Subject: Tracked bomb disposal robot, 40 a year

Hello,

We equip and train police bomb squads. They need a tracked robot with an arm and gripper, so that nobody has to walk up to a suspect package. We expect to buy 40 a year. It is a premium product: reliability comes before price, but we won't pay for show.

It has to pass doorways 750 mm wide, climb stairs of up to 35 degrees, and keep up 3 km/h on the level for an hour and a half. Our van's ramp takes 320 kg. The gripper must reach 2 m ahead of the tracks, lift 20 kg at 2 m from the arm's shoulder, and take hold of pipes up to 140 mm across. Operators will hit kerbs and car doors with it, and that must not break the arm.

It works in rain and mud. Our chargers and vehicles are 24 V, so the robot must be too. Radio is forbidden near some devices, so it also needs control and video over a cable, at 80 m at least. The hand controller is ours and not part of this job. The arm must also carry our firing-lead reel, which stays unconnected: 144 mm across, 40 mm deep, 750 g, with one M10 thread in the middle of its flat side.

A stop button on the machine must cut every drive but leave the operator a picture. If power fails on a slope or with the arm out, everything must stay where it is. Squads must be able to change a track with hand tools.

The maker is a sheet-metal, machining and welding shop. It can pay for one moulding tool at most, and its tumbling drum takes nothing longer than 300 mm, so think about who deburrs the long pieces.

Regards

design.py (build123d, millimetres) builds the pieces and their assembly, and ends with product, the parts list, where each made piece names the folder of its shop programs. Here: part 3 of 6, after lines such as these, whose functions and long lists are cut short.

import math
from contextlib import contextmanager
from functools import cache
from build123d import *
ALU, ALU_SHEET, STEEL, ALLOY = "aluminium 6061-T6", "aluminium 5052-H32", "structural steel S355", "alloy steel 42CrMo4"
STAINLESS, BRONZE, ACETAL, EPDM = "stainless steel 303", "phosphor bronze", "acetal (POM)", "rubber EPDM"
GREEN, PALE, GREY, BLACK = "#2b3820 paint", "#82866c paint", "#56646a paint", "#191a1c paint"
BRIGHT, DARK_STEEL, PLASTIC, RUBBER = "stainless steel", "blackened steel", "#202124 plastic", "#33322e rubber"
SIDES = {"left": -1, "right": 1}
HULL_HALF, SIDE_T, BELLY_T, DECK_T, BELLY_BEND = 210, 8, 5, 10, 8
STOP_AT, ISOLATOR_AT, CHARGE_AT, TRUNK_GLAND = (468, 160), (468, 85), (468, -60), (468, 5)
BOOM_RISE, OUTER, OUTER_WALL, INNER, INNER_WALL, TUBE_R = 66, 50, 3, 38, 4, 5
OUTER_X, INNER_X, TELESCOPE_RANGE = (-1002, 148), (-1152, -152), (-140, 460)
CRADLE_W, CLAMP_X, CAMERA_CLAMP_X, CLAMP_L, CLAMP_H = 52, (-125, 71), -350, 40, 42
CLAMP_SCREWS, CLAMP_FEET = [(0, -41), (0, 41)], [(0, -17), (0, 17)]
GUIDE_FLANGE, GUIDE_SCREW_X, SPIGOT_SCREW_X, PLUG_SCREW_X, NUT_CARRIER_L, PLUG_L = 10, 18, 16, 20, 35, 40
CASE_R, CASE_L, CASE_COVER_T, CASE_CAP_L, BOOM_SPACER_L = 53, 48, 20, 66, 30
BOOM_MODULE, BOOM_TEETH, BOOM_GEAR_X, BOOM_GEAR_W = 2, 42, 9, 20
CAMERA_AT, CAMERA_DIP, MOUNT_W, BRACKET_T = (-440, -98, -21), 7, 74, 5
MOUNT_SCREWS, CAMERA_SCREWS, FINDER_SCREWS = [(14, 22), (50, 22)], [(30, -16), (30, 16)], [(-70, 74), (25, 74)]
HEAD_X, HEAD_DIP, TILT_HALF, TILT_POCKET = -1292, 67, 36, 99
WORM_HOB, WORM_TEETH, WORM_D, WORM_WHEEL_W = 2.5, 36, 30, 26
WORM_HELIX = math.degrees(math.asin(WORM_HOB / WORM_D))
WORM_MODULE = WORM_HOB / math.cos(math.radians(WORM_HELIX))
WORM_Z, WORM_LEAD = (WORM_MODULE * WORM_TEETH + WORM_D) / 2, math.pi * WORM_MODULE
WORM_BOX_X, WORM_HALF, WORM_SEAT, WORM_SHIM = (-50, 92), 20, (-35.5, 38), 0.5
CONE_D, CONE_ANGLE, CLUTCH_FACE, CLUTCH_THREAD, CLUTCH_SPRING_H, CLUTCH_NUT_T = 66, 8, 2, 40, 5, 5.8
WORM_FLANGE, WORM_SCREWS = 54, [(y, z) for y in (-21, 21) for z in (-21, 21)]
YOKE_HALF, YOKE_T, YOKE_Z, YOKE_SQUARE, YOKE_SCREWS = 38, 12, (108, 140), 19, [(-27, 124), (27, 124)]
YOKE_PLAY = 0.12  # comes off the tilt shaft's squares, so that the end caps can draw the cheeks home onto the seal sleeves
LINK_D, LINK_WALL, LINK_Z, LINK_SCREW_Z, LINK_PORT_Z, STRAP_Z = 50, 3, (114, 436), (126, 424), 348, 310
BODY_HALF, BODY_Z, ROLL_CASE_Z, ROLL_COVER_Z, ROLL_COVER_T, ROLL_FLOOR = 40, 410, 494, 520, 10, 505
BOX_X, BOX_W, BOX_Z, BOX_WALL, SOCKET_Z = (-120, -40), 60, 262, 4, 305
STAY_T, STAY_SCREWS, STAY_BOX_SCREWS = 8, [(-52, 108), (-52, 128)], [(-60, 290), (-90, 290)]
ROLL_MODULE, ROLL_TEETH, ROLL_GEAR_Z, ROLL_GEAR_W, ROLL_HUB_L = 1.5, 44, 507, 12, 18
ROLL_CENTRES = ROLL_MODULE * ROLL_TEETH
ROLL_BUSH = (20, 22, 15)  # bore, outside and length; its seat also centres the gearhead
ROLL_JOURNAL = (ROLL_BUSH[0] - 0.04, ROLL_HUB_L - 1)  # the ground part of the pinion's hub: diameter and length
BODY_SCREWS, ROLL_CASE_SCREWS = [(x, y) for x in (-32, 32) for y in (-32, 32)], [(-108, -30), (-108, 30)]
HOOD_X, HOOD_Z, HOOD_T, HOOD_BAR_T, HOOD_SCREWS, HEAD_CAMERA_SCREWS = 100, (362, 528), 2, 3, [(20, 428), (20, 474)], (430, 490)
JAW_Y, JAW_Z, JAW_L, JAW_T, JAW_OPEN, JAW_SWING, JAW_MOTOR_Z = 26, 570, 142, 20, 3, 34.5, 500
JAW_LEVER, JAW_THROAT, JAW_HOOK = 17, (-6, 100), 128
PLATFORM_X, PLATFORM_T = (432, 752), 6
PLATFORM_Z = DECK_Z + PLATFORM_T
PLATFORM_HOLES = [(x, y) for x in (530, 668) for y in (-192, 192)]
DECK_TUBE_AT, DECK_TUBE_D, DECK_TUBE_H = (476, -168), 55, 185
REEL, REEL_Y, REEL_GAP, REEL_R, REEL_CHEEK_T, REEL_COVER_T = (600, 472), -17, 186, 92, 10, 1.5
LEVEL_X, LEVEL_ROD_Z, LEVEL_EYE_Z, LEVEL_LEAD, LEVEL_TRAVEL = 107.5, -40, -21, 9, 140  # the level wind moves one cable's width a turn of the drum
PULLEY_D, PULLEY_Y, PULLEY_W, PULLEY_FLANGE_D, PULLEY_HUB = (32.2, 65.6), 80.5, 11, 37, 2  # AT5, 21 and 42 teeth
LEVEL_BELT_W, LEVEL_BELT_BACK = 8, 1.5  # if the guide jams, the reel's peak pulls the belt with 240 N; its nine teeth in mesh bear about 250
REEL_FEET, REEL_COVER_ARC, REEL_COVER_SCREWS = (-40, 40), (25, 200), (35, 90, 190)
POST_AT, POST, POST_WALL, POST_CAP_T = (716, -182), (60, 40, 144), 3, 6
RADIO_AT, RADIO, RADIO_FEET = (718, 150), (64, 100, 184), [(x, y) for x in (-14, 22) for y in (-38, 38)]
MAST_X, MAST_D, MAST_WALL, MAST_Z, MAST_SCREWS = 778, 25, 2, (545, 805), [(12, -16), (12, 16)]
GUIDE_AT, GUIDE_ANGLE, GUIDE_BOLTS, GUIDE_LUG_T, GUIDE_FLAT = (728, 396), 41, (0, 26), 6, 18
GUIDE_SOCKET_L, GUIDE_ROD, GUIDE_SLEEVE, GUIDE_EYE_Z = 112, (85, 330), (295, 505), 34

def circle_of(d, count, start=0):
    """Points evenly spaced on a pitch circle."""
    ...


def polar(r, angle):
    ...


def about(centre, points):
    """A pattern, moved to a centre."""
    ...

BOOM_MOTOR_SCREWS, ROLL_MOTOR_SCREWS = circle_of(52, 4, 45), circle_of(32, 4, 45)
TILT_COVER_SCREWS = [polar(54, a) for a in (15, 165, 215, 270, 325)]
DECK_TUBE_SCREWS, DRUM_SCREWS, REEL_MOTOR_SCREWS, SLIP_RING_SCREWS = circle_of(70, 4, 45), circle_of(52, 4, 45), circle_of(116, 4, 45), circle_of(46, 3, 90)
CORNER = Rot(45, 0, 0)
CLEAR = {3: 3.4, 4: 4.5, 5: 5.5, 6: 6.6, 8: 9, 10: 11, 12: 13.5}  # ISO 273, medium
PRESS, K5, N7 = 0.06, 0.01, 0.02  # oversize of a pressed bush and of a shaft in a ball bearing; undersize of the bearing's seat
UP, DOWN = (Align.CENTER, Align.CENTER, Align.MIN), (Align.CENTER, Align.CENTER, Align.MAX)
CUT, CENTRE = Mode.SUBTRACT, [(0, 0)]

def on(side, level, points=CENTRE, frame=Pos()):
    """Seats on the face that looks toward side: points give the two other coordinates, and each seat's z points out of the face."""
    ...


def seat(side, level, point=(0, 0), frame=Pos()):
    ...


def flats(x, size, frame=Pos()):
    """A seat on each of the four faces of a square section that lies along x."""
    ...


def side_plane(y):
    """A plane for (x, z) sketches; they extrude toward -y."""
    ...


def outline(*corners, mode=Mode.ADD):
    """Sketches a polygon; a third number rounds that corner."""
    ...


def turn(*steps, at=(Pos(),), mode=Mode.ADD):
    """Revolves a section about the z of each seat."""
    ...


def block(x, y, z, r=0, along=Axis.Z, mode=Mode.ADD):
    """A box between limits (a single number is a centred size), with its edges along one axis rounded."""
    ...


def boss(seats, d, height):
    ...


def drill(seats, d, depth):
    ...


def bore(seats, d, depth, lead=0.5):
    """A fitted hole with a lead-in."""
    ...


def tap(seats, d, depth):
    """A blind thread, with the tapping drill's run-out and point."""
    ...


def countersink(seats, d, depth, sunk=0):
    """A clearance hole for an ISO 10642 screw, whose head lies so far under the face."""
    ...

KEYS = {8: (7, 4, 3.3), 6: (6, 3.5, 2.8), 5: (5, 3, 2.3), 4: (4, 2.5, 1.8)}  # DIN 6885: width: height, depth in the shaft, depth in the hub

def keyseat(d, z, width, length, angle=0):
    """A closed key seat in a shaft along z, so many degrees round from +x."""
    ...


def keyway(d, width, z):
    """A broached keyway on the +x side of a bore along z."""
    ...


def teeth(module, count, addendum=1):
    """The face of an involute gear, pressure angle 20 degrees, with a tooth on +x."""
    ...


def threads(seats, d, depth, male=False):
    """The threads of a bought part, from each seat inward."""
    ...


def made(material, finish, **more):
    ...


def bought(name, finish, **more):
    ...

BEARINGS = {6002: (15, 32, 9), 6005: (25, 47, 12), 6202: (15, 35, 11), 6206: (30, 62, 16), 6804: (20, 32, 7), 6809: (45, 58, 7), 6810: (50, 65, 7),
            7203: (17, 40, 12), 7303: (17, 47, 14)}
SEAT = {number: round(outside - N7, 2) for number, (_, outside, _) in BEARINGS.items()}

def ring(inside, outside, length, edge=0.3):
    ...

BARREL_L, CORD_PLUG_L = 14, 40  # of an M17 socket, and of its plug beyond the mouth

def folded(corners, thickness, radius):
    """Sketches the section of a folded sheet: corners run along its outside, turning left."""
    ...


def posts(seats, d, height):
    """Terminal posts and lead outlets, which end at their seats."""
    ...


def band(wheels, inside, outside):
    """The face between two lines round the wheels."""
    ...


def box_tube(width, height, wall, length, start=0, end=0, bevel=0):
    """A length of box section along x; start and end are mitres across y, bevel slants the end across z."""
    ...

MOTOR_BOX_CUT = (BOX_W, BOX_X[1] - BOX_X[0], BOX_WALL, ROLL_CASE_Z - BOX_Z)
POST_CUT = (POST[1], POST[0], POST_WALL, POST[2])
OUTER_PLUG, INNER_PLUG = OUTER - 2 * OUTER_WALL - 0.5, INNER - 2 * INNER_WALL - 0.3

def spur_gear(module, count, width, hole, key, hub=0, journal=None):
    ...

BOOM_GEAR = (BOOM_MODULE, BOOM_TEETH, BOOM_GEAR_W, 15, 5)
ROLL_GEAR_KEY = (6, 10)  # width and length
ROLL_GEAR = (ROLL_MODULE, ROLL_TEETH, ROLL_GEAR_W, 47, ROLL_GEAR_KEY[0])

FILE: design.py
ROLL_PINION = (ROLL_MODULE, ROLL_TEETH, ROLL_GEAR_W, 12, 4)


@made(ALLOY, DARK_STEEL)
def make_boom_gear():
    return spur_gear(*BOOM_GEAR)


@made(STAINLESS, BRIGHT)
def make_boom_gear_spacer():
    return ring(15.2, 20, BOOM_SPACER_L)


@made(STAINLESS, BRIGHT)
def make_pinion_washer():
    return ring(CLEAR[5], 20, 2)


ENCODER = "battery-free multi-turn absolute encoder on RS-485"  # each axis knows its place at switch-on
BOOM_MOTOR = f"DC motor 24 V 100 W 3000 rpm with planetary gearhead 7:1 and {ENCODER}, IP65"
TILT_MOTOR = f"DC motor 24 V 100 W 3000 rpm with planetary gearhead 63:1 and {ENCODER}, IP65"
ROLL_MOTOR = f"DC motor 24 V 25 W 3000 rpm with planetary gearhead 500:1 and {ENCODER}"
JAW_MOTOR = f"DC motor 24 V 30 W 3000 rpm with planetary gearhead 72:1, M10 spindle on an 8 kN thrust bearing, and {ENCODER}"
REEL_MOTOR = "flat DC motor 24 V 60 W 3000 rpm with gearhead 12:1, hollow shaft 12, slip clutch and encoder, IP65"


def rotor_room(shaft):
    """The room for a gearmotor's output and its thrust collar, behind the face at z = 0."""
    turn((0, 10), (shaft + 0.1, 10), (shaft + 0.1, -6), (shaft + 6.1, -6), (shaft + 6.1, -20), (0, -20), mode=CUT)


def rotor_root(shaft):
    return (0, -19.95), (shaft + 6, -19.95), (shaft + 6, -6.05), (shaft, -6.05)


def motor_fittings(socket, tie):
    """The barrel of a motor's socket, and the flat for the tie that takes its cord's pull."""
    posts([socket], 17, BARREL_L)
    with Locations(tie):
        block(24, 22, (-8, 0))


BOOM_MOTOR_L = 180
BOOM_SOCKET, BOOM_TIE = seat("-z", -76, (0, 46.5)), seat("+y", 37.8, (0, -160)) * Rot(0, 0, 90)


@bought(BOOM_MOTOR, "#2c2e33 paint", material=ALU, grams=2100, threads=threads(on("+z", 0, BOOM_MOTOR_SCREWS), 5, 10) + threads([BOOM_SOCKET], 17, 9, True))
def make_telescope_motor():
    with BuildPart() as motor:
        turn((0, 4), (31.95, 4), (31.95, 0), (70, 0), (70, -30), (66, -30), (66, -36), (70, -36), (70, -BOOM_MOTOR_L, 4), (0, -BOOM_MOTOR_L))
        block(24, (30, 57), (-62, -38), 4)
        motor_fittings(BOOM_SOCKET, BOOM_TIE)
        rotor_room(19)
        drill(on("+z", 0, BOOM_MOTOR_SCREWS), 5, 10)
    return motor.part


@bought(BOOM_MOTOR, "steel", material="steel C45", grams=130, threads=threads(on("+z", BOOM_GEAR_X + BOOM_GEAR_W - 0.2), 5, 12))
def make_telescope_motor_shaft():
    end = BOOM_GEAR_X + BOOM_GEAR_W - 0.2
    with BuildPart() as shaft:
        turn(*rotor_root(19), (19, BOOM_GEAR_X), (14.98, BOOM_GEAR_X), (14.98, end, 0.5), (0, end))
        keyseat(15, BOOM_GEAR_X + BOOM_GEAR_W / 2, 5, 16)
        drill(on("+z", end), 5, 12)
    return shaft.part


CAMERA_ON_CLAMP = Pos(CAMERA_AT) * Pos(-CAMERA_CLAMP_X, 0, 0) * Rot(0, -CAMERA_DIP, 0)


@made(ALU_SHEET, BLACK)
def make_camera_bracket():
    wall, floor = CAMERA_AT[1] + MOUNT_W / 2, -CLAMP_H - BRACKET_T
    with BuildPart() as bracket:
        with BuildSketch(Plane.YZ.offset(CLAMP_L / 2)):
            folded([(wall, 22), (wall, floor), (32, floor)], BRACKET_T, BELLY_BEND)
        extrude(amount=-115)
        drill(on("-z", floor, CLAMP_FEET), CLEAR[8], BRACKET_T)
        drill(on("-y", MOUNT_W / 2, MOUNT_SCREWS, CAMERA_ON_CLAMP), CLEAR[6], BRACKET_T)
    return bracket.part


MOUNT_Z = (-36, 40)


@made(ALU, BLACK)
def make_camera_mount():
    with BuildPart() as mount:
        with BuildSketch(Plane.XZ):
            outline((0, MOUNT_Z[0]), (84, MOUNT_Z[0], 30), (84, MOUNT_Z[1], 30), (0, MOUNT_Z[1]))
        extrude(amount=MOUNT_W / 2, both=True)
        boss(on("-y", -MOUNT_W / 2, [(46, 2)]), 56, 8)
        drill(on("-y", -MOUNT_W / 2 - 8, [(46, 2)]), 36, 14)
        tap(on("-x", 0), 10, 18)
        tap(on("+y", MOUNT_W / 2, MOUNT_SCREWS), 6, 13)
        drill(on("-z", MOUNT_Z[0], CAMERA_SCREWS), CLEAR[6], 80)
        drill(on("-z", MOUNT_Z[0], CAMERA_SCREWS), 11, 44)
    return mount.part

@bought("LED spot lamp 24 V 15 W, M10 stud, IP67", BLACK, material=ALU, grams=480, threads=threads(on("+z", 0), 10, 15, True))
def make_boom_lamp():
    with BuildPart() as lamp:
        turn((0, -15), (10, -15), (10, 0), (70, 0, 3), (70, 30), (66, 30), (66, 100), (74, 104), (74, 140, 5), (58, 140), (58, 136), (0, 136))
    return lamp.part


CAMERA_X, CAMERA_HALF, CAMERA_TOP = (-105, 50), 32, 108
VISOR_SCREWS, CAMERA_SOCKET = [(-97, 56), (-97, 92)], seat("+x", CAMERA_X[1] + BARREL_L, (14, 92))
CAMERA_TAPS = {6: on("-z", MOUNT_Z[1], CAMERA_SCREWS), 4: on("-y", -CAMERA_HALF, FINDER_SCREWS + VISOR_SCREWS) + on("+y", CAMERA_HALF, VISOR_SCREWS)}


@bought("colour zoom camera 24 V 5 W with outlets for lamp and range finder, IP67", BLACK, material=ALU, grams=750,
        threads=threads(CAMERA_TAPS[6], 6, 10) + threads(CAMERA_TAPS[4], 4, 10) + threads([CAMERA_SOCKET], 17, 9, True))
def make_boom_camera():
    with BuildPart() as camera:
        block(CAMERA_X, 2 * CAMERA_HALF, (MOUNT_Z[1], CAMERA_TOP), 8, Axis.X)
        turn((0, 0), (52, 0), (52, 20), (44, 20), (44, 16), (0, 16), at=on("-x", CAMERA_X[0], [(0, 74)]))
        with Locations(*[(x, 0, CAMERA_TOP) for x in range(-70, 0, 12)]):
            block(4, 44, (0, 5))
        boss(on("+z", CAMERA_TOP, [(20, 0)]), 16, 8)
        posts([CAMERA_SOCKET], 17, BARREL_L)
        for size, seats in CAMERA_TAPS.items():
            drill(seats, size, 10)
    return camera.part


@bought("laser range finder 24 V 2 W, IP67", "#5a3a28 paint", material=ALU, grams=260)
def make_range_finder():
    with BuildPart() as finder:
        block((-84, 40), (-CAMERA_HALF - 28, -CAMERA_HALF), (52, 96), 6, Axis.X)
        drill(on("-x", -84, [(-CAMERA_HALF - 14, 64), (-CAMERA_HALF - 14, 84)]), 14, 2)
        drill(on("-y", -CAMERA_HALF - 28, FINDER_SCREWS), CLEAR[4], 28)
        block((-80, 36), (-CAMERA_HALF - 22, -CAMERA_HALF - 6), (96, 97), 2)  # its lid, and the lid's screws
        boss(on("+z", 97, [(x, -CAMERA_HALF - 18) for x in range(-74, 36, 26)]), 4.5, 1.5)
    return finder.part


@made("PA12", PLASTIC)
def make_camera_visor():
    front, wall = CAMERA_X[0], 3
    with BuildPart() as visor:
        with BuildSketch(Plane.XZ):
            outline((front, MOUNT_Z[1]), (front, 146), (-182, 152), (-178, MOUNT_Z[1]))
        extrude(amount=40, both=True)
        with BuildSketch(Plane.XZ):
            outline((front - wall, MOUNT_Z[1] + wall), (front - wall, 143), (-190, 149.5), (-190, MOUNT_Z[1] + wall))
        extrude(amount=40 - wall, both=True, mode=CUT)
        for side in SIDES.values():
            block((front, front + 16), (side * CAMERA_HALF, side * (CAMERA_HALF + wall)), (48, 100))
        drill(on("+x", front, [(0, 74)]), 54, wall)
        with Locations((front - 18, 0, 0)), GridLocations(8, 0, 3, 1):
            block(3, 90, (54, 78), 1.2, Axis.Y, CUT)  # vents against misting
        drill(on("+y", 40, VISOR_SCREWS), CLEAR[4], 80)
    return visor.part


# ---------------------------------------------------------------- Tilt drive

TILT_TAIL, TILT_COVER_T, TILT_INSIDE = INNER_X[0] - HEAD_X, 6, 14
WORM_AXIS, WORM_RELIEF, WORM_SLIDING_SEAT = [(0, WORM_Z)], 41, BEARINGS[7303][1] + 0.02
WORM_SET = "matched worm gear set, centres 60, module 2.5, 36:1, 300 N m"


@made(ALU, BLACK)
def make_tilt_housing():
    (front, back), face = WORM_BOX_X, TILT_COVER_T - TILT_HALF
    with BuildPart() as housing:
        with BuildSketch(side_plane(TILT_HALF)):
            outline((front, 88, 4), (front, 32, 10), (-60, 14, 30), (-60, -60, 58), (34, -60, 50), (58, -34, 20), (TILT_TAIL, -34), (TILT_TAIL, 27), (back, 27, 6.5), (back, 88, 4))
        extrude(amount=TILT_HALF - face)
        with Locations(CORNER):
            block((TILT_TAIL, TILT_TAIL + PLUG_L + 10), INNER_PLUG, INNER_PLUG, 3, Axis.X)
        tap(flats(TILT_TAIL + PLUG_SCREW_X, INNER_PLUG, CORNER), 5, 9.5)
        bore(on("-y", face), TILT_POCKET, TILT_INSIDE - face)
        bore(on("-y", TILT_INSIDE), SEAT[6005], BEARINGS[6005][2])
        bore(on("+y", TILT_HALF), 42, 10)
        drill(on("-x", front, WORM_AXIS), SEAT[7203], -2 * front)
        drill(on("-x", front, WORM_AXIS), WORM_RELIEF, WORM_SEAT[1] - front - 1)  # the rear bearing passes freely up to its seat
        bore(on("-x", front, WORM_AXIS), WORM_SLIDING_SEAT, WORM_SEAT[0] - front + 0.5)
        drill(on("+x", back, WORM_AXIS), 32, back + front)
        tap(on("-x", front, about(WORM_AXIS[0], WORM_SCREWS)) + on("+x", back, about(WORM_AXIS[0], WORM_SCREWS)), 5, 10)
        tap(on("-y", face, TILT_COVER_SCREWS), 4, 8)
    return housing.part


@made(ALU, BLACK)
def make_tilt_cover():  # z from the housing's middle
    face, floor = TILT_HALF - TILT_COVER_T, TILT_INSIDE + BEARINGS[6005][2]
    with BuildPart() as cover:
        turn((SEAT[6005], TILT_INSIDE, 0.5), (TILT_POCKET - 0.06, TILT_INSIDE, 1), (TILT_POCKET - 0.06, face), (120, face), (120, TILT_HALF, 0.5), (42, TILT_HALF, 0.5), (42, floor), (SEAT[6005], floor))
        countersink(on("+z", TILT_HALF, TILT_COVER_SCREWS), 4, TILT_COVER_T)
    return cover.part


@made(ALLOY, DARK_STEEL)
def make_tilt_shaft():
    end = YOKE_HALF + YOKE_T - 0.3
    with BuildPart() as shaft:
        turn((0, -end), (25 + K5, -end, 0.5), (25 + K5, end, 0.5), (0, end))
        for side in SIDES.values():
            with BuildSketch(Plane.XY.offset(side * (YOKE_HALF - 0.5))):
                Rectangle(30, 30)
                Rectangle(YOKE_SQUARE - YOKE_PLAY, YOKE_SQUARE - YOKE_PLAY, rotation=HEAD_DIP, mode=CUT)
            extrude(amount=side * 15, mode=CUT)
        for angle in (0, 180):
            keyseat(25, 0, 8, 25, angle)
        tap(on("+z", end) + on("-z", -end), 10, 18)
    return shaft.part


def cone(z):
    """A corner on the clutch's cone."""
    return CONE_D - (2 * z + WORM_WHEEL_W) * math.tan(math.radians(CONE_ANGLE)), z


@made(ALLOY, DARK_STEEL, threads=threads(on("+z", WORM_WHEEL_W / 2), CLUTCH_THREAD, 8, True))
def make_clutch_hub():
    half, shoulder = WORM_WHEEL_W / 2, CLUTCH_FACE - 1
    with BuildPart() as hub:
        turn((25, -half, 0.5), (cone(1 - half)[0], -half, 0.3), cone(1 - half), (*cone(shoulder), 0.5), (CLUTCH_THREAD, shoulder), (CLUTCH_THREAD, half, 0.7), (25, half, 0.5))
        block(25 + 2 * KEYS[8][2], 8, WORM_WHEEL_W, mode=CUT)
    return hub.part


@bought("disc spring DIN 2093 70x40.5x4, 5.6 high when free, 11 kN at 5", DARK_STEEL, material="spring steel", grams=80)
def make_clutch_spring():
    with BuildPart() as spring:
        turn((40.5, CLUTCH_SPRING_H - 4), (67, 0), (70, 0), (70, 4), (43.5, CLUTCH_SPRING_H), (40.5, CLUTCH_SPRING_H))
    return spring.part


@made(ALLOY, DARK_STEEL, threads=threads(on("+z", CLUTCH_NUT_T), CLUTCH_THREAD, CLUTCH_NUT_T))
def make_clutch_nut():  # set on the bench with a pin spanner, against a torque wrench
    with BuildPart() as nut:
        add(ring(CLUTCH_THREAD, 58, CLUTCH_NUT_T))
        drill(on("+z", CLUTCH_NUT_T, circle_of(50, 4, 45)), 4, CLUTCH_NUT_T)
    return nut.part


@bought(f"throated CuSn12Ni wheel of a {WORM_SET}, with a taper bore for a slip clutch", "bronze", material=BRONZE, grams=700)
def make_worm_wheel():
    twist = math.degrees(WORM_WHEEL_W * math.tan(math.radians(WORM_HELIX)) / (WORM_MODULE * WORM_TEETH / 2))
    start = Pos(0, 0, -WORM_WHEEL_W / 2) * Rot(0, 0, -twist / 2)
    with BuildPart() as wheel:
        add(Solid.extrude_linear_with_rotation(start * teeth(WORM_MODULE, WORM_TEETH, 1.4), start.position, (0, 0, WORM_WHEEL_W), twist))
        Torus(WORM_Z, WORM_D / 2 - WORM_MODULE, rotation=(0, 0, 180 / WORM_TEETH), mode=CUT)
        turn((0, -WORM_WHEEL_W), cone(-WORM_WHEEL_W), cone(CLUTCH_FACE), (70.6, CLUTCH_FACE), (70.6, WORM_WHEEL_W), (0, WORM_WHEEL_W), mode=CUT)
    return wheel.part


WORM_ROOT, WORM_TIP = WORM_D - 2.5 * WORM_MODULE, WORM_D + 2 * WORM_MODULE
WORM_GAP = 1.75  # the groove's width at its root
WORM_KEY_Z, COUPLING_X, COUPLING_L = 61, 51, 38


@bought(f"case-hardened and ground worm shaft of a {WORM_SET}", "steel", material="case-hardening steel 16MnCr5", grams=400)
def make_worm():
    flank, end = (WORM_TIP + 1 - WORM_ROOT) / 2 * math.tan(math.radians(20)), -WORM_BOX_X[0]
    with BuildPart() as groove:
        with BuildSketch(Plane.XZ):
            outline((WORM_ROOT / 2, -WORM_GAP / 2), (WORM_TIP / 2 + 0.5, -WORM_GAP / 2 - flank), (WORM_TIP / 2 + 0.5, WORM_GAP / 2 + flank), (WORM_ROOT / 2, WORM_GAP / 2))
        sweep(path=Edge.make_helix(WORM_LEAD, WORM_LEAD, WORM_D / 2), is_frenet=True)
    with BuildPart() as worm:
        turn((0, 0.5 - end), (17 + K5, 0.5 - end, 0.5), (17 + K5, WORM_SEAT[0]), (23, WORM_SEAT[0]), (23, -WORM_HALF), (WORM_TIP, -WORM_HALF), (WORM_TIP, WORM_HALF), (23, WORM_HALF),
             (23, WORM_SEAT[1]), (17 + K5, WORM_SEAT[1]), (17 + K5, COUPLING_X, 0.5), (11.97, COUPLING_X), (11.97, 69.5, 0.5), (0, 69.5), at=[Rot(0, 0, 100)])
        for k in range(-3, 3):
            add(Pos(0, 0, k * WORM_LEAD) * groove.part, mode=CUT)
        keyseat(12, WORM_KEY_Z, 4, 14)
    return worm.part


@made("steel C45", DARK_STEEL)
def make_worm_coupling():
    with BuildPart() as coupling:
        add(ring(12, 24, COUPLING_L, 0.5))
        keyway(12, 4, (0, COUPLING_L))
    return coupling.part


@made(ALU, BLACK)
def make_worm_cap():
    with BuildPart() as cap:
        block(WORM_FLANGE, WORM_FLANGE, (0, 8), 5)
        drill(on("-z", 0), 33, 2)
        drill(on("+z", 8, WORM_SCREWS), CLEAR[5], 8)
    return cap.part


@bought("shim ring DIN 988 37x47x0.5", "steel", material="spring steel", grams=3)
def make_worm_shim():  # its thickness is chosen to take the end play out of the worm's bearings
    return ring(37, 46.8, WORM_SHIM)


@made(STAINLESS, BRIGHT)
def make_worm_wheel_shim():
    return ring(25.2, 32, TILT_INSIDE - WORM_WHEEL_W / 2)


@made(STAINLESS, BRIGHT)
def make_seal_sleeve():
    return ring(25.1, 32, YOKE_HALF - TILT_INSIDE - BEARINGS[6005][2], 0.5)


TILT_MOTOR_L = 168
TILT_SOCKET, TILT_TIE = seat("+z", -76, (-36.5, 0)), seat("-y", -27.8, (0, -140)) * Rot(0, 0, -90)


@bought(TILT_MOTOR, "#5f746c paint", material=ALU, grams=1250, threads=threads([TILT_SOCKET], 17, 9, True))
def make_tilt_motor():
    with BuildPart() as motor:
        block(WORM_FLANGE, WORM_FLANGE, (-8, 0), 5)
        turn((0, 2), (31.9, 2), (31.9, 0), (42, 0), (42, -66), (50, -66), (50, -TILT_MOTOR_L, 3), (0, -TILT_MOTOR_L))
        block((-48, 0), 30, (-160, -90), 4)
        motor_fittings(TILT_SOCKET, TILT_TIE)
        rotor_room(15)
        drill(on("+z", 0, WORM_SCREWS), CLEAR[5], 8)
    return motor.part


@bought(TILT_MOTOR, "steel", material="steel C45", grams=70)
def make_tilt_motor_shaft():
    with BuildPart() as shaft:
        turn(*rotor_root(15), (15, 2.8), (11.98, 2.8), (11.98, 21.5, 0.5), (0, 21.5))
        keyseat(12, 12, 4, 14)
    return shaft.part


# ---------------------------------------------------------------- Head and gripper

@made(ALU, BLACK)
def make_yoke_cheek():
    with BuildPart() as cheek:
        with BuildSketch():
            outline((-28, -30, 26), (24, -30, 26), (54, 88, 8), (40, YOKE_Z[1], 4), (-64, YOKE_Z[1], 6), (-64, 80, 20))
        extrude(amount=YOKE_T)
        block(YOKE_SQUARE, YOKE_SQUARE, (0, YOKE_T), mode=CUT)
        drill(on("+z", YOKE_T, YOKE_SCREWS), CLEAR[8], YOKE_T)
        drill(on("+z", YOKE_T, STAY_SCREWS), CLEAR[6], YOKE_T)
    return cheek.part


@made(ALU, BLACK)
def make_yoke_block():  # z from its upper face
    top, height = YOKE_Z[0], YOKE_Z[1] - YOKE_Z[0]
    with BuildPart() as yoke:
        block(2 * BODY_HALF, 2 * YOKE_HALF, (0, height), 3)
        bore(on("+z", height), LINK_D + 0.2, YOKE_Z[1] - LINK_Z[0])
        drill(on("+x", BODY_HALF, [(0, LINK_SCREW_Z[0] - top)]), 6, 2 * BODY_HALF)
        tap(on("+y", YOKE_HALF, about((0, -top), YOKE_SCREWS)) + on("-y", -YOKE_HALF, about((0, -top), YOKE_SCREWS)), 8, 16)
    return yoke.part


@made(ALU, BLACK)
def make_link_tube():
    length = LINK_Z[1] - LINK_Z[0]
    with BuildPart() as tube:
        turn((LINK_D - 2 * LINK_WALL, 0), (LINK_D, 0), (LINK_D, length), (LINK_D - 2 * LINK_WALL, length))
        drill(on("+x", LINK_D / 2, [(0, z - LINK_Z[0]) for z in LINK_SCREW_Z]), 6.1, LINK_D)
        drill(on("+x", LINK_D / 2, [(0, LINK_PORT_Z - LINK_Z[0])]), 18, LINK_D)  # cable way
    return tube.part


@bought("hook-and-loop strap 25 mm, orange", "#e2501e fabric", material="fabric", grams=6)
def make_orange_strap():
    return ring(LINK_D, LINK_D + 6, 25, 1)


LOWER_SEAT = BEARINGS[6810][1] - N7 / 4  # J7: a thin ring bears little squeeze
UPPER_BEARING_Z, UPPER_SEAT = 450, BEARINGS[6809][1] + 0.03  # a sliding seat, so that the finished gripper goes in by hand


@made(ALU, BLACK)
def make_gripper_body():  # z from its upper face
    height = ROLL_CASE_Z - BODY_Z
    with BuildPart() as body:
        block(2 * BODY_HALF, 2 * BODY_HALF, (0, height), 3)
        bore(on("-z", 0), LINK_D + 0.2, LINK_Z[1] - BODY_Z)
        drill(on("-z", 0), 44, height)
        drill(on("+z", height), 55, ROLL_CASE_Z - 441)
        drill(on("+z", height), 64, ROLL_CASE_Z - UPPER_BEARING_Z - 9)
        bore(on("+z", UPPER_BEARING_Z + 9 - BODY_Z), UPPER_SEAT, 9)
        drill(on("+x", BODY_HALF, [(0, LINK_SCREW_Z[1] - BODY_Z)]), 6, 2 * BODY_HALF)
        tap(on("+z", height, BODY_SCREWS), 5, 11)
        tap(on("+y", BODY_HALF, about((0, -BODY_Z), HOOD_SCREWS)) + on("-y", -BODY_HALF, about((0, -BODY_Z), HOOD_SCREWS)), 5, 10)
    return body.part


ROLL_SPIGOT, BOX_MIDDLE, BOX_SCREW_X, BOX_SCREW_IN = 14, sum(BOX_X) / 2, -104, 8


def box_plug(z):
    block((BOX_X[0] + BOX_WALL + 0.2, BOX_X[1] - BOX_WALL - 0.2), BOX_W - 2 * BOX_WALL - 0.4, z, 3)


@made(ALU, BLACK)
def make_roll_case():  # z from its upper face
    height, floor, motor = ROLL_COVER_Z - ROLL_CASE_Z, ROLL_FLOOR - ROLL_CASE_Z, (-ROLL_CENTRES, 0)
    plug = BOX_W / 2 - BOX_WALL - 0.2
    with BuildPart() as case:
        block((BOX_X[0], BODY_HALF), 2 * BODY_HALF, (0, height), 3)
        box_plug((-ROLL_SPIGOT, 0))
        drill(on("+z", height, [(0, 0), motor]), 72, height - floor)
        drill(on("-z", 0), 60, floor)
        drill(on("+z", floor, [motor]), ROLL_BUSH[1], floor + ROLL_SPIGOT)
        countersink(on("+z", floor, about(motor, ROLL_MOTOR_SCREWS)), 4, floor + ROLL_SPIGOT)
        drill(on("+z", height, BODY_SCREWS), CLEAR[5], height)
        tap(on("+z", height, ROLL_CASE_SCREWS), 5, 12)
        tap(on("+y", plug, [(BOX_SCREW_X, -BOX_SCREW_IN)]) + on("-y", -plug, [(BOX_SCREW_X, -BOX_SCREW_IN)]), 5, 11)
    return case.part


@made(ALU, BLACK)
def make_roll_cover():
    with BuildPart() as cover:
        block((BOX_X[0], BODY_HALF), 2 * BODY_HALF, (0, ROLL_COVER_T), 3)
        drill(on("-z", 0), 61, ROLL_COVER_T)
        bore(on("-z", 0), LOWER_SEAT, 8)
        drill(on("-z", 0, [(-ROLL_CENTRES, 0)]), 24, 6)
        drill(on("-z", 0, BODY_SCREWS + ROLL_CASE_SCREWS), CLEAR[5], ROLL_COVER_T)
    return cover.part


LOWER_BEARING_Z, JAW_HEAD_Z = ROLL_COVER_Z + 1, (531, 586)
JAW_MOTOR_SCREWS, JAW_MOTOR_GRIP = circle_of(30, 4), 34  # four M3 of class 12.9 hold 19 kN, against the 6.7 kN of prying at peak
DOWEL_HOLE = 7.98  # undersize reamer for an 8 m6 dowel


@made("aluminium 7075-T6", BLACK)
def make_roll_spindle():  # z from the jaw pins; each seat on its shank is larger than the one before
    top, shoulder, (neck, end) = UPPER_BEARING_Z - 6, LOWER_BEARING_Z + BEARINGS[6810][2], JAW_HEAD_Z
    gear, gear_end = ROLL_GEAR[3] - 0.03, ROLL_GEAR_Z + ROLL_GEAR_W + 0.5
    with BuildPart() as spindle:
        turn((36.1, top, 0.5), (45 + K5, top, 0.5), (45 + K5, UPPER_BEARING_Z - 1.6), (43.5, UPPER_BEARING_Z - 1.6), (43.5, UPPER_BEARING_Z), (45 + K5, UPPER_BEARING_Z),
             (45 + K5, ROLL_GEAR_Z - 2), (gear, ROLL_GEAR_Z - 2, 0.4), (gear, gear_end), (50 + K5, gear_end, 0.4),
             (50 + K5, shoulder), (54, shoulder), (54, neck), (80, neck, 1), (80, end, 2), (22, end, 0.5), (22, JAW_MOTOR_Z), (36.1, JAW_MOTOR_Z), at=[Pos(0, 0, -JAW_Z)])
        block(JAW_T + 0.2, 90, (-20, 20), mode=CUT)
        for side in SIDES.values():
            block((side * 20, side * 45), 90, (-20, 20), mode=CUT)
        drill(on("+x", 20, [(-JAW_Y, 0), (JAW_Y, 0)]), DOWEL_HOLE, 40)
        drill(on("+z", end - JAW_Z, JAW_MOTOR_SCREWS), CLEAR[3], end - JAW_MOTOR_Z)
        drill(on("+z", end - JAW_Z, JAW_MOTOR_SCREWS), 6, end - JAW_MOTOR_Z - JAW_MOTOR_GRIP)
        keyseat(ROLL_GEAR[3], ROLL_GEAR_Z + ROLL_GEAR_W / 2 - JAW_Z, *ROLL_GEAR_KEY)
    return spindle.part


@bought("flat snap ring SW 45", DARK_STEEL, material="spring steel", grams=4, flexible=True)
def make_spindle_circlip():
    with BuildPart() as clip:
        turn((43.5, 0), (48.1, 0), (48.1, 1.5), (43.5, 1.5))
        block((0, 30), 6, 4, mode=CUT)
    return clip.part


@made(ALU, "aluminium")
def make_roll_spacer():
    length = ROLL_GEAR_Z - UPPER_BEARING_Z - BEARINGS[6809][2]
    with BuildPart() as spacer:
        turn((45.2, 0, 0.3), (49, 0), (52, 3), (52, length, 0.3), (47.4, length), (47.4, length - 3), (45.2, length - 3))
    return spacer.part


@made(STAINLESS, BRIGHT)
def make_roll_shim():
    return ring(50.2, 54.5, LOWER_BEARING_Z - ROLL_GEAR_Z - ROLL_GEAR_W)


@made(ALLOY, DARK_STEEL)
def make_roll_gear():
    return spur_gear(*ROLL_GEAR)


@made(ALLOY, DARK_STEEL)
def make_roll_pinion():
    return spur_gear(*ROLL_PINION, ROLL_HUB_L, ROLL_JOURNAL)


@bought("wrapped PTFE-lined bronze plain bearing 20x22x15", "bronze", material=BRONZE, grams=8)
def make_roll_pinion_bush():  # carries the pinion next to its teeth, and keeps their side load off the gearhead's bearings
    return ring(*ROLL_BUSH)


@made(STAINLESS, BRIGHT)
def make_roll_pinion_washer():
    return ring(CLEAR[4], 18, 2)


ROLL_MOTOR_L, ROLL_REACH = 115, ROLL_GEAR_Z - ROLL_CASE_Z + ROLL_SPIGOT
ROLL_KEY_Z = ROLL_REACH + (ROLL_GEAR_W - ROLL_HUB_L) / 2


@bought(ROLL_MOTOR, DARK_STEEL, material="steel C45", grams=720, threads=threads(on("+z", 0, ROLL_MOTOR_SCREWS), 4, 8))
def make_roll_motor():
    with BuildPart() as motor:
        turn((0, 2), (21.95, 2), (21.95, 0), (42, 0), (42, -60), (38, -60), (38, -ROLL_MOTOR_L, 2), (0, -ROLL_MOTOR_L))
        rotor_room(15)
        drill(on("+z", 0, ROLL_MOTOR_SCREWS), 4, 8)
    return motor.part


@bought(ROLL_MOTOR, "steel", material="steel C45", grams=90, threads=threads(on("+z", ROLL_REACH + ROLL_GEAR_W - 0.2), 4, 10))
def make_roll_motor_shaft():
    end = ROLL_REACH + ROLL_GEAR_W - 0.2
    with BuildPart() as shaft:
        turn(*rotor_root(15), (15, ROLL_REACH - ROLL_HUB_L), (11.98, ROLL_REACH - ROLL_HUB_L), (11.98, end, 0.3), (0, end))
        keyseat(12, ROLL_KEY_Z, 4, 25)
        drill(on("+z", end), 4, 10)
    return shaft.part


JAW_MOTOR_L = 105


@bought(JAW_MOTOR, DARK_STEEL, material="steel C45", grams=480, threads=threads(on("+z", 0, JAW_MOTOR_SCREWS), 3, 8))
def make_jaw_motor():
    with BuildPart() as motor:
        turn((0, 0), (36, 0, 0.5), (36, -55), (32, -55), (32, -JAW_MOTOR_L, 2), (0, -JAW_MOTOR_L))
        rotor_room(10)
        drill(on("+z", 0, JAW_MOTOR_SCREWS), 3, 8)
    return motor.part


@bought(JAW_MOTOR, "steel", material="steel C45", grams=50, threads=threads(on("+z", 47), 10, 42, True))
def make_jaw_screw():
    with BuildPart() as screw:
        turn(*rotor_root(10), (10, 47, 1), (0, 47))
    return screw.part


@made(BRONZE, "bronze", threads=threads(on("-z", -44), 10, 29))
def make_crosshead():
    with BuildPart() as crosshead:
        turn((10, -44), (21.94, -44, 0.5), (21.94, 9, 0.5), (10, 9))
        block(10.4, 30, (-15, 10), mode=CUT)
        drill(on("+x", 11), DOWEL_HOLE, 22)
    return crosshead.part


def dowel(d, length):
    with BuildPart() as pin:
        turn((0, 0), (d, 0, d / 10), (d, length, d / 10), (0, length))
    return pin.part


@bought("hardened dowel pin ISO 8734, 8 m6 x 20", "steel", material="bearing steel 100Cr6")
def make_crosshead_pin():
    return dowel(8, 20)


@bought("hardened dowel pin ISO 8734, 8 m6 x 40", "steel", material="bearing steel 100Cr6")
def make_jaw_pin():
    return dowel(8, 40)


@made(ALLOY, DARK_STEEL)
def make_jaw():
    """Drawn shut, about its pin: the finger runs along +y, with its face toward -x. Its hooked tip closes behind pipes of up to 140."""
    lever = Rot(0, 0, JAW_LEVER)
    hook = Pos(-JAW_Y, JAW_HOOK) * Rot(0, 0, math.degrees(math.atan2(JAW_THROAT[1] - JAW_HOOK, JAW_THROAT[0] + JAW_Y)))
    with BuildPart() as jaw:
        with BuildSketch():
            outline((-11, -11, 10.5), (11, -11, 10.5), (11, 36, 30), (5, 106, 20), (8 - JAW_Y, JAW_L, 3), (-JAW_Y, JAW_L), (-JAW_Y, JAW_HOOK), (*JAW_THROAT, 12), (-11, 30, 20))
            with Locations((-JAW_Y - 5.5, (JAW_L + JAW_HOOK) / 2), *[hook * Pos(9 * k, -5.5) for k in (1, 2)]):
                Circle(6.7, mode=CUT)
        extrude(amount=JAW_T / 2, both=True)
        with BuildSketch(Plane.XY.offset(0.1)):
            with Locations(lever):
                outline((0, -10), (0, 10), (-32, 10, 3), (-32, -10, 3))
            with Locations(lever * Pos(-32, 0)):
                SlotCenterToCenter(14, 8.2, mode=CUT)
        extrude(amount=4.9)
        roots = jaw.edges().filter_by(Axis.Z).filter_by(lambda e: abs(e.length - 4.9) < 0.01 and -13 < e.center().X < 0)
        fillet([roots.sort_by(Axis.Y)[0], roots.sort_by(Axis.Y)[-1]], 3.5)
        drill(on("+z", JAW_T / 2), 8.05, JAW_T)
        drill(on("+z", JAW_T / 2, [(0, 34), (0, 56)]), 6, JAW_T)
    return jaw.part


SOCKET_SCREWS = [(a, b) for a in (-16, 16) for b in (-10, 10)]
MOTOR_BOX = Pos(BOX_MIDDLE, 0, BOX_Z) * Rot(0, -90, 0)  # the tube's x runs down the head


@made(ALU, BLACK)
def make_motor_box():
    head = MOTOR_BOX.inverse()
    ends = [(BOX_SCREW_X, BOX_Z + BOX_SCREW_IN), (BOX_SCREW_X, ROLL_CASE_Z - BOX_SCREW_IN)]
    with BuildPart() as box:
        add(box_tube(*MOTOR_BOX_CUT))
        drill(on("+y", BOX_W / 2, ends, head), CLEAR[5], BOX_W)
        drill(on("-y", -BOX_W / 2, STAY_BOX_SCREWS, head), 4, BOX_WALL)
        drill(on("-x", BOX_X[0], [(0, SOCKET_Z)], head) + on("+x", BOX_X[1], [(0, LINK_PORT_Z)], head), 18, BOX_WALL)
        drill(on("-x", BOX_X[0], about((0, SOCKET_Z), SOCKET_SCREWS), head), 3, BOX_WALL)
    return box.part


@made(ALU, BLACK)
def make_motor_box_cap():
    plug = BOX_W / 2 - BOX_WALL - 0.2
    with BuildPart() as cap:
        block(BOX_X, BOX_W, (-5, 0), TUBE_R)
        box_plug((0, ROLL_SPIGOT))
        block((-94, -48), 44, (0, ROLL_SPIGOT), 7, mode=CUT)
        tap(on("+y", plug, [(BOX_SCREW_X, BOX_SCREW_IN)]) + on("-y", -plug, [(BOX_SCREW_X, BOX_SCREW_IN)]), 5, 11)
    return cap.part


@made(ALU_SHEET, "#2c2e33 paint")
def make_head_stay():
    with BuildPart() as stay:
        with BuildSketch():
            outline((-42, 96, 5), (-42, 302, 5), (-102, 302, 5), (-102, 140, 20), (-72, 96, 10))
        extrude(amount=STAY_T)
        drill(on("+z", STAY_T, STAY_SCREWS), 6, STAY_T)
        drill(on("+z", STAY_T, STAY_BOX_SCREWS), CLEAR[4], STAY_T)
        drill(on("+z", STAY_T, [(BOX_SCREW_X, BOX_Z + BOX_SCREW_IN)]), 16, STAY_T)
    return stay.part


SOCKET_OUT, SOCKET_MOUTH, HEAD_PLUG_L = 24, 40, 165


@bought("M23 angled panel socket, 12 poles", BLACK, material="zinc", grams=85, threads=threads(on("+y", SOCKET_MOUTH, [(0, SOCKET_OUT)]), 23, 12, True))
def make_head_socket():
    with BuildPart() as socket:
        block(40, 28, (0, 3), 3)
        boss(on("+z", 3), 21, SOCKET_OUT - 3)
        turn((0, -12), (23, -12, 4), (23, SOCKET_MOUTH), (0, SOCKET_MOUTH), at=on("+y", 0, [(0, SOCKET_OUT)]))
        drill(on("+z", 3, SOCKET_SCREWS), CLEAR[3], 3)
    return socket.part


@bought("M23 cable plug, 12 poles, with a long bend relief", PLASTIC, material="zinc", grams=120, threads=threads(on("-z", -12), 23, 12))
def make_head_plug():
    with BuildPart() as plug:
        turn((23, -12), (29, -12, 1), (29, 14), (26, 16), (26, 62), (22, 66), (12, HEAD_PLUG_L), (0, HEAD_PLUG_L), (0, 0), (23, 0))
    return plug.part


@made(ALU_SHEET, BLACK)
def make_head_camera_hood():
    half = BODY_HALF + HOOD_T
    with BuildPart() as hood:
        with BuildSketch():
            folded([(8, -half), (HOOD_X, -half), (HOOD_X, half), (8, half)], HOOD_T, HOOD_T)
        extrude(amount=HOOD_Z[1] - HOOD_Z[0])
        block((0, BODY_HALF + 4), 100, (0, BODY_Z - HOOD_Z[0]), mode=CUT)
        drill(on("+y", half, about((0, -HOOD_Z[0]), HOOD_SCREWS)), CLEAR[5], 2 * half)
        drill(on("+x", HOOD_X, [(0, z - HOOD_Z[0]) for z in HEAD_CAMERA_SCREWS]), CLEAR[5], HOOD_T)
    return hood.part


@made(ALU_SHEET, BLACK)
def make_hood_bar():
    """Stiffens the hood's near cheek, and takes the knocks on that side."""
    (x, top), (_, bottom) = HOOD_SCREWS
    with BuildPart() as bar:
        with BuildSketch(), Locations((x, (top + bottom) / 2)):
            RectangleRounded(2 * (HOOD_X - x) - 10, 14, 3)
            RectangleRounded(18, bottom - top + 18, 3)
        extrude(amount=HOOD_BAR_T)
        drill(on("+z", HOOD_BAR_T, HOOD_SCREWS), CLEAR[5], HOOD_BAR_T)
    return bar.part


HEAD_CAMERA_Z, HEAD_CAMERA_W = 412, 46
HEAD_CAMERA_TAPS = on("+x", HEAD_CAMERA_W / 2, [(0, z - HEAD_CAMERA_Z) for z in HEAD_CAMERA_SCREWS])


@bought("colour camera 24 V 2 W, IP67", BLACK, material=ALU, grams=260, threads=threads(HEAD_CAMERA_TAPS, 5, 10))
def make_head_camera():
    with BuildPart() as camera:
        block(HEAD_CAMERA_W, HEAD_CAMERA_W, (0, 92), 5)
        turn((0, 92), (38, 92), (38, 110), (32, 110), (32, 107), (0, 107))
        drill(HEAD_CAMERA_TAPS, 5, 10)
    return camera.part


# ---------------------------------------------------------------- Rear platform, reel and aerials

REEL_CHEEK_Y = [REEL_Y + side * (REEL_GAP + REEL_CHEEK_T) / 2 for side in SIDES.values()]
REEL_FOOT_HOLES = [(REEL[0] + x, y) for x in REEL_FEET for y in REEL_CHEEK_Y]


@made(ALU_SHEET, GREEN)
def make_rear_platform():
    with BuildPart() as platform:
        block(PLATFORM_X, 2 * HULL_HALF, (0, PLATFORM_T), 6)
        drill(on("-z", 0, PLATFORM_HOLES), CLEAR[8], PLATFORM_T)
        drill(on("-z", 0, about(DECK_TUBE_AT, DECK_TUBE_SCREWS)), 5, PLATFORM_T)
        countersink(on("-z", 0, REEL_FOOT_HOLES + about(RADIO_AT, RADIO_FEET)), 5, PLATFORM_T)
        block((400, STOP_AT[0] + 34), (CHARGE_AT[1] - 26, STOP_AT[1] + 26), (0, PLATFORM_T), 10, mode=CUT)  # the switches and the trunk's gland seal on the deck itself
    return platform.part


@made(ALU, BLACK)
def make_deck_tube():
    with BuildPart() as tube:
        turn((DECK_TUBE_D - 5, 0), (DECK_TUBE_D, 0), (DECK_TUBE_D, DECK_TUBE_H - 5), (DECK_TUBE_D - 5, DECK_TUBE_H - 5))
        drill(on("+y", DECK_TUBE_D / 2, [(0, DECK_TUBE_H - 20)]), 8.5, DECK_TUBE_D)
    return tube.part


@made(ALU_SHEET, BLACK)
def make_deck_tube_flange():
    with BuildPart() as flange:
        turn((30, 0), (84, 0), (84, 5), (30, 5))
        drill(on("+z", 5, DECK_TUBE_SCREWS), CLEAR[5], 5)
    return flange.part


def reel_rim(y, rise=0):
    """The seats of the cover's screws round a cheek's edge."""
    return [Rot(0, 90 - angle, 0) * Pos(0, y, REEL_R + rise) for angle in REEL_COVER_SCREWS]

def reel_cheek(side, holes):
    drop, half = REEL[1] - PLATFORM_Z, REEL_CHEEK_T / 2
    inner = "+y" if side < 0 else "-y"
    with BuildPart() as cheek:
        with BuildSketch(Plane.XZ) as plate:
            Circle(REEL_R)
            outline((-58, -drop), (58, -drop), (58, 0), (-58, 0))
            fillet(plate.vertices().filter_by(lambda v: abs(math.hypot(*tuple(v)) - REEL_R) < 0.01 and abs(v.X) < 60), 10)
            outline((60, LEVEL_ROD_Z - 12), (LEVEL_X + 15, LEVEL_ROD_Z - 12, 10), (LEVEL_X + 15, 16, 10), (60, 16))
        extrude(amount=half, both=True)
        drill(on("+y", half, [(LEVEL_X, 0)]), 10, REEL_CHEEK_T)
        drill(on("+y", half, [(LEVEL_X, LEVEL_ROD_Z)]), CLEAR[4], REEL_CHEEK_T)
        drill(on("+y", half), 28, REEL_CHEEK_T)
        bore(on(inner, -side * half), SEAT[6804], BEARINGS[6804][2])
        drill(on("+y", half, holes), 4, REEL_CHEEK_T)
        tap(on("-z", -drop, [(x, 0) for x in REEL_FEET]), 5, 12)
        tap(reel_rim(0), 4, 9)
    return cheek.part


@made(ALU, BLACK)
def make_reel_motor_cheek():
    return reel_cheek(-1, REEL_MOTOR_SCREWS)


@made(ALU, BLACK)
def make_reel_slip_ring_cheek():
    return reel_cheek(1, SLIP_RING_SCREWS)


@made(ALU_SHEET, "#4a5a34 paint")
def make_reel_cover():
    start, end = REEL_COVER_ARC
    with BuildPart() as cover:
        with BuildSketch(Plane.XY.rotated((0, -start, 0))):
            with Locations((REEL_R + REEL_COVER_T / 2, 0)):
                Rectangle(REEL_COVER_T, REEL_GAP + 2 * REEL_CHEEK_T + 4)
        revolve(axis=Axis((0, 0, 0), (0, -1, 0)), revolution_arc=end - start)
        for y in REEL_CHEEK_Y:
            drill(reel_rim(y - REEL_Y, 2), CLEAR[4], 4)
    return cover.part


DRUM_HALF, DRUM_D, TETHER_PACK_D, DRUM_FLANGE_T, DRUM_KEY_Z = 77, 70, 160, 3, REEL_GAP / 2 + 24
ROTOR_DOG, PIGTAIL_ROOM = (5, 3), 80  # a slot drives the slip ring; the bore stows the slack of the tether's inner end


@made(ALU, "aluminium")
def make_reel_hub():
    cheek = REEL_GAP / 2
    with BuildPart() as hub:
        turn((0, -cheek - 8), (20 + K5, -cheek - 8, 0.5), (20 + K5, -cheek), (23.5, -cheek), (23.5, -DRUM_HALF), (DRUM_D, -DRUM_HALF), (DRUM_D, DRUM_HALF), (23.5, DRUM_HALF),
             (23.5, cheek), (20 + K5, cheek), (20 + K5, cheek + 8, 0.5), (11.97, cheek + 8), (11.97, cheek + 34, 0.5), (0, cheek + 34))
        drill(on("-z", -cheek - 8), 13, PIGTAIL_ROOM)
        block(24, ROTOR_DOG[0], (-cheek - 8, ROTOR_DOG[1] - cheek - 8), mode=CUT)
        drill(on("+x", DRUM_D / 2, [(0, 14 - DRUM_HALF)]), 9, DRUM_D / 2)
        keyseat(12, DRUM_KEY_Z, 4, 14)
        tap(on("+z", DRUM_HALF, DRUM_SCREWS) + on("-z", -DRUM_HALF, DRUM_SCREWS), 4, 9)
    return hub.part


@made(ALU_SHEET, BLACK)
def make_reel_flange():
    with BuildPart() as flange:
        turn((24, 0), (2 * REEL_R - 8, 0), (2 * REEL_R - 8, DRUM_FLANGE_T), (24, DRUM_FLANGE_T))
        drill(on("-z", 0, DRUM_SCREWS), CLEAR[4], DRUM_FLANGE_T)
    return flange.part


@bought("tether cable 4.5 mm, two screened pairs, 100 m, wound", "#3c4430 rubber", material="TPU", grams=2600)
def make_tether():
    return ring(DRUM_D, TETHER_PACK_D, 2 * DRUM_HALF, 2)


LEVEL_WIND = f"level wind: self-reversing lead screw 14x{LEVEL_LEAD}, travel {LEVEL_TRAVEL}, with pawl nut and ceramic cable eye"


@bought(LEVEL_WIND, BRIGHT, material="stainless steel 304", grams=210)
def make_level_screw():
    shoulder, end = REEL_GAP / 2 - 1.1, REEL_GAP / 2 + REEL_CHEEK_T - 1
    with BuildPart() as screw:
        turn((0, -end), (7.95, -end, 0.5), (7.95, -shoulder), (14, -shoulder), (14, PULLEY_Y), (12, PULLEY_Y), (12, shoulder, 0.5), (7.95, shoulder), (7.95, end, 0.5), (0, end))
    return screw.part


@bought(LEVEL_WIND, BLACK, material=ALU, grams=70)
def make_level_guide():
    with BuildPart() as guide:
        block(24, 18, (LEVEL_ROD_Z - 8, 18), 3, Axis.Y)
        drill(on("+y", 9), 14.1, 18)
        drill(on("+y", 9, [(0, LEVEL_ROD_Z)]), 8.2, 18)
        bore(on("+x", 12, [(0, LEVEL_EYE_Z)]) + on("-x", -12, [(0, LEVEL_EYE_Z)]), 8, 12, 3.5)
    return guide.part


@made("stainless steel 304", BRIGHT)
def make_level_rod():
    with BuildPart() as rod:
        Cylinder(4, REEL_GAP)
        tap(on("+z", REEL_GAP / 2) + on("-z", -REEL_GAP / 2), 4, 8)
    return rod.part


@bought("flanged polymer plain bearing 8x10x10", PLASTIC, material="PA6", grams=0.6)
def make_level_bush():
    with BuildPart() as bush:
        turn((8, -9), (10 + PRESS, -9, 0.3), (10 + PRESS, 0), (15, 0), (15, 1), (8, 1))
    return bush.part


@bought("timing pulley AT5, 21 teeth, flanged, bored 23.55", "aluminium", material=ALU, grams=13)
def make_drum_pulley():
    with BuildPart() as pulley:
        turn((23.55, 0, 0.3), (PULLEY_FLANGE_D, 0), (PULLEY_FLANGE_D, PULLEY_HUB), (PULLEY_D[0], PULLEY_HUB), (PULLEY_D[0], PULLEY_W),
             (PULLEY_FLANGE_D, PULLEY_W), (PULLEY_FLANGE_D, PULLEY_W + 0.8), (23.55, PULLEY_W + 0.8))
    return pulley.part


@bought("timing pulley AT5, 42 teeth, bored 11.97", BLACK, material=ALU, grams=93)
def make_level_pulley():
    return ring(11.97, PULLEY_D[1], PULLEY_W)


@bought(f"timing belt AT5, 375 long, {LEVEL_BELT_W} wide, steel cords", RUBBER, material="TPU", grams=10)
def make_level_belt():
    with BuildPart() as belt:
        extrude(band([(Vector(x, 0), d / 2) for x, d in zip((0, LEVEL_X), PULLEY_D)], 0, LEVEL_BELT_BACK), LEVEL_BELT_W / 2, both=True)
    return belt.part


REEL_SOCKET = seat("-x", -52, (0, 22), Rot(0, 0, -45))


@bought(REEL_MOTOR, BLACK, material=ALU, grams=1150)
def make_reel_motor():
    with BuildPart() as motor:
        turn((20.1, 0), (126, 0), (126, 4), (104, 4), (104, 44, 5), (70, 44), (70, 58, 4), (40, 58), (40, 74, 3), (0, 74), (0, 30), (26.1, 30), (26.1, 20), (20.1, 20))
        boss(on("+z", 44, circle_of(86, 6)), 7, 3)
        posts([REEL_SOCKET], 16, 4)
        drill(on("-z", 0, REEL_MOTOR_SCREWS), CLEAR[4], 4)
    return motor.part


@bought(REEL_MOTOR, "steel", material="steel C45", grams=60)
def make_reel_motor_output():
    with BuildPart() as output:
        turn((12, 1), (20, 1), (20, 20.05), (26, 20.05), (26, 29.95), (12, 29.95))
        keyway(12, 4, (0, 30))
    return output.part


SLIP_RING = "capsule slip ring, 4 ways, 2 A, IP65, with a driving dog and a JST GH socket on its rotor"


@bought(SLIP_RING, BLACK, material=ALU, grams=90)
def make_slip_ring():
    with BuildPart() as stator:
        turn((12.6, 0), (56, 0), (56, 4), (34, 4), (34, 40, 2), (0, 40), (0, 30), (18.1, 30), (18.1, 6), (12.6, 6))
        drill(on("-z", 0, [(x, -y) for x, y in SLIP_RING_SCREWS]), CLEAR[4], 4)
    return stator.part


@bought(SLIP_RING, PLASTIC, material="PA6", grams=20)
def make_slip_ring_rotor():
    with BuildPart() as rotor:
        turn((0, -14), (12.4, -14, 0.5), (12.4, 6.05), (18, 6.05), (18, 29.95), (0, 29.95))
        block(18, ROTOR_DOG[0] - 0.1, (-1.5 - ROTOR_DOG[1], -1.5))
    return rotor.part


POST_PORT_Z = 45


@made(ALU, GREEN)
def make_aerial_post():
    with BuildPart() as post:
        add(box_tube(*POST_CUT))
        drill(on("+y", POST[1] / 2, [(POST_PORT_Z, 0)]), 18, POST_WALL)  # cable way
    return post.part


@made(ALU_SHEET, GREEN)
def make_aerial_post_cap():
    with BuildPart() as cap:
        block(*POST[:2], (0, POST_CAP_T), TUBE_R)
        drill(on("-z", 0), 16, POST_CAP_T)
    return cap.part


@bought("whip aerial 458 MHz on a spring base, M16 stud", BLACK, material="stainless steel 304", grams=320, threads=threads(on("+z", 0), 16, 10, True))
def make_whip_aerial():
    with BuildPart() as whip:
        turn((0, -10), (16, -10), (16, 0), (32, 0), (32, 92), (38, 92), (38, 106, 3), (16, 106), (14, 130), (6, 175), (4, 600), (7, 602), (7, 624, 2), (0, 624))
    return whip.part


RADIO_TAPS = {5: on("-z", 0, RADIO_FEET), 6: on("+z", RADIO[2], MAST_SCREWS)}
RADIO_SOCKETS = {"link": seat("-x", -RADIO[0] / 2, (20, 40)), "tether": seat("-x", -RADIO[0] / 2, (25, 150)), "whip": seat("-y", -RADIO[1] / 2, (0, 160)),
                 "video": seat("+x", RADIO[0] / 2, (0, 50)), "controller": seat("+x", RADIO[0] / 2, (-30, 30))}


@bought("command and video radio unit 24 V 15 W, 458 MHz and 1.2 GHz, with isolated video input, tether and hand controller ports, IP65", BLACK, material=ALU, grams=1500,
        threads=threads(RADIO_TAPS[5], 5, 12) + threads(RADIO_TAPS[6], 6, 12))
def make_radio_unit():
    with BuildPart() as radio:
        block(*RADIO[:2], (0, RADIO[2]), 6)
        with GridLocations(10, 0, 5, 1):
            block(3, (0, RADIO[1] / 2 + 6), (20, RADIO[2] - 20))
        boss(RADIO_SOCKETS.values(), 16, 10)
        for size, seats in RADIO_TAPS.items():
            drill(seats, size, 12)
    return radio.part


MAST_BRACKET_T = 20


@made(ALU, "#70757a paint")
def make_mast_bracket():
    reach = MAST_X - RADIO_AT[0]
    with BuildPart() as bracket:
        with BuildSketch():
            outline((0, -26, 5), (reach + 22, -26, 20), (reach + 22, 26, 20), (0, 26, 5))
        extrude(amount=MAST_BRACKET_T)
        bore(on("+z", MAST_BRACKET_T, [(reach, 0)]), MAST_D + 0.2, MAST_BRACKET_T)
        drill(on("-z", 0, MAST_SCREWS), CLEAR[6], MAST_BRACKET_T)
        drill(on("+x", reach + 22, [(0, MAST_BRACKET_T / 2)]), 6, 22)
    return bracket.part


@made(ALU, BLACK)
def make_mast():
    length = MAST_Z[1] - MAST_Z[0]
    with BuildPart() as mast:
        turn((MAST_D - 2 * MAST_WALL, 0), (MAST_D, 0), (MAST_D, length), (MAST_D - 2 * MAST_WALL, length))
    return mast.part


AERIAL_SET_SCREW = on("+x", 19, [(0, -10)])


@bought("video aerial 1.2 GHz in a radome, for a 25 mast", "#e4e0cc plastic", material="ASA", grams=260, threads=threads(AERIAL_SET_SCREW, 6, 6.5))
def make_video_aerial():
    with BuildPart() as aerial:
        turn((MAST_D + 0.1, -18), (38, -18), (38, -2), (76, -2), (76, 10), (73, 10), (73, 98), (0, 98), (0, 0), (MAST_D + 0.1, 0))
        fillet(aerial.edges().sort_by(Axis.Z)[-1], 7)
        drill(AERIAL_SET_SCREW, 6, 10)
    return aerial.part


@made(ALU_SHEET, GREEN)
def make_guide_arm_lug():
    drop = GUIDE_AT[1] - PLATFORM_Z
    with BuildPart() as lug:
        with BuildSketch():
            outline((-22, -drop), (20, -drop), (38, 18, 8), (20, 36, 8), (-16, 8, 8))
        extrude(amount=GUIDE_LUG_T)
        drill(on("-z", 0, [polar(r, GUIDE_ANGLE) for r in GUIDE_BOLTS]), CLEAR[6], GUIDE_LUG_T)
    return lug.part


GUIDE_ROD_D, GUIDE_D = 18, 27


@made(ALU, BLACK)
def make_guide_arm_socket():
    with BuildPart() as socket:
        turn((0, -10), (GUIDE_D, -10, 2), (GUIDE_D, GUIDE_SOCKET_L, 1), (GUIDE_ROD_D + 0.1, GUIDE_SOCKET_L, 0.5), (GUIDE_ROD_D + 0.1, GUIDE_ROD[0]), (0, GUIDE_ROD[0]))
        for side in SIDES.values():
            block(30, (side * GUIDE_FLAT / 2, side * 15), (-10, 48), mode=CUT)
        drill(on("+y", GUIDE_FLAT / 2, [(0, z) for z in GUIDE_BOLTS]), 6, GUIDE_FLAT)
    return socket.part


@made("stainless steel 304", BRIGHT)
def make_guide_arm_rod():
    length = GUIDE_ROD[1] - GUIDE_ROD[0]
    with BuildPart() as rod:
        Cylinder(GUIDE_ROD_D / 2, length, align=UP)
    return rod.part


@made(ALU, BLACK)
def make_guide_arm_sleeve():
    length = GUIDE_SLEEVE[1] - GUIDE_SLEEVE[0]
    with BuildPart() as sleeve:
        turn((GUIDE_ROD_D + 0.4, 0), (GUIDE_D, 0), (GUIDE_D, length), (GUIDE_ROD_D + 0.4, length))
        drill(on("-x", -GUIDE_D / 2, [(0, 15)]), 4, GUIDE_D / 2)
    return sleeve.part


def guide_eye(hole, eye, outside, thickness):
    """A plate that is set on the guide arm, with an eye for the tether above it."""
    with BuildPart() as plate:
        with BuildSketch():
            outline((-20, -20, 12), (20, -20, 12), (20, 8), (outside / 2, 22, 10), (outside / 2, GUIDE_EYE_Z + outside / 2, outside / 2 - 1),
                    (-outside / 2, GUIDE_EYE_Z + outside / 2, outside / 2 - 1), (-outside / 2, 22, 10), (-20, 8))
        extrude(amount=thickness)
        drill(on("-z", 0), hole + 0.2, thickness)
        drill(on("-z", 0, [(0, GUIDE_EYE_Z)]), eye, thickness)
        drill(on("-x", -20, [(0, thickness / 2)]), 5, 20)
    return plate.part


@made(ALU_SHEET, "#4a4e55 paint")
def make_tether_eye():
    return guide_eye(GUIDE_ROD_D, 24, 50, 12)
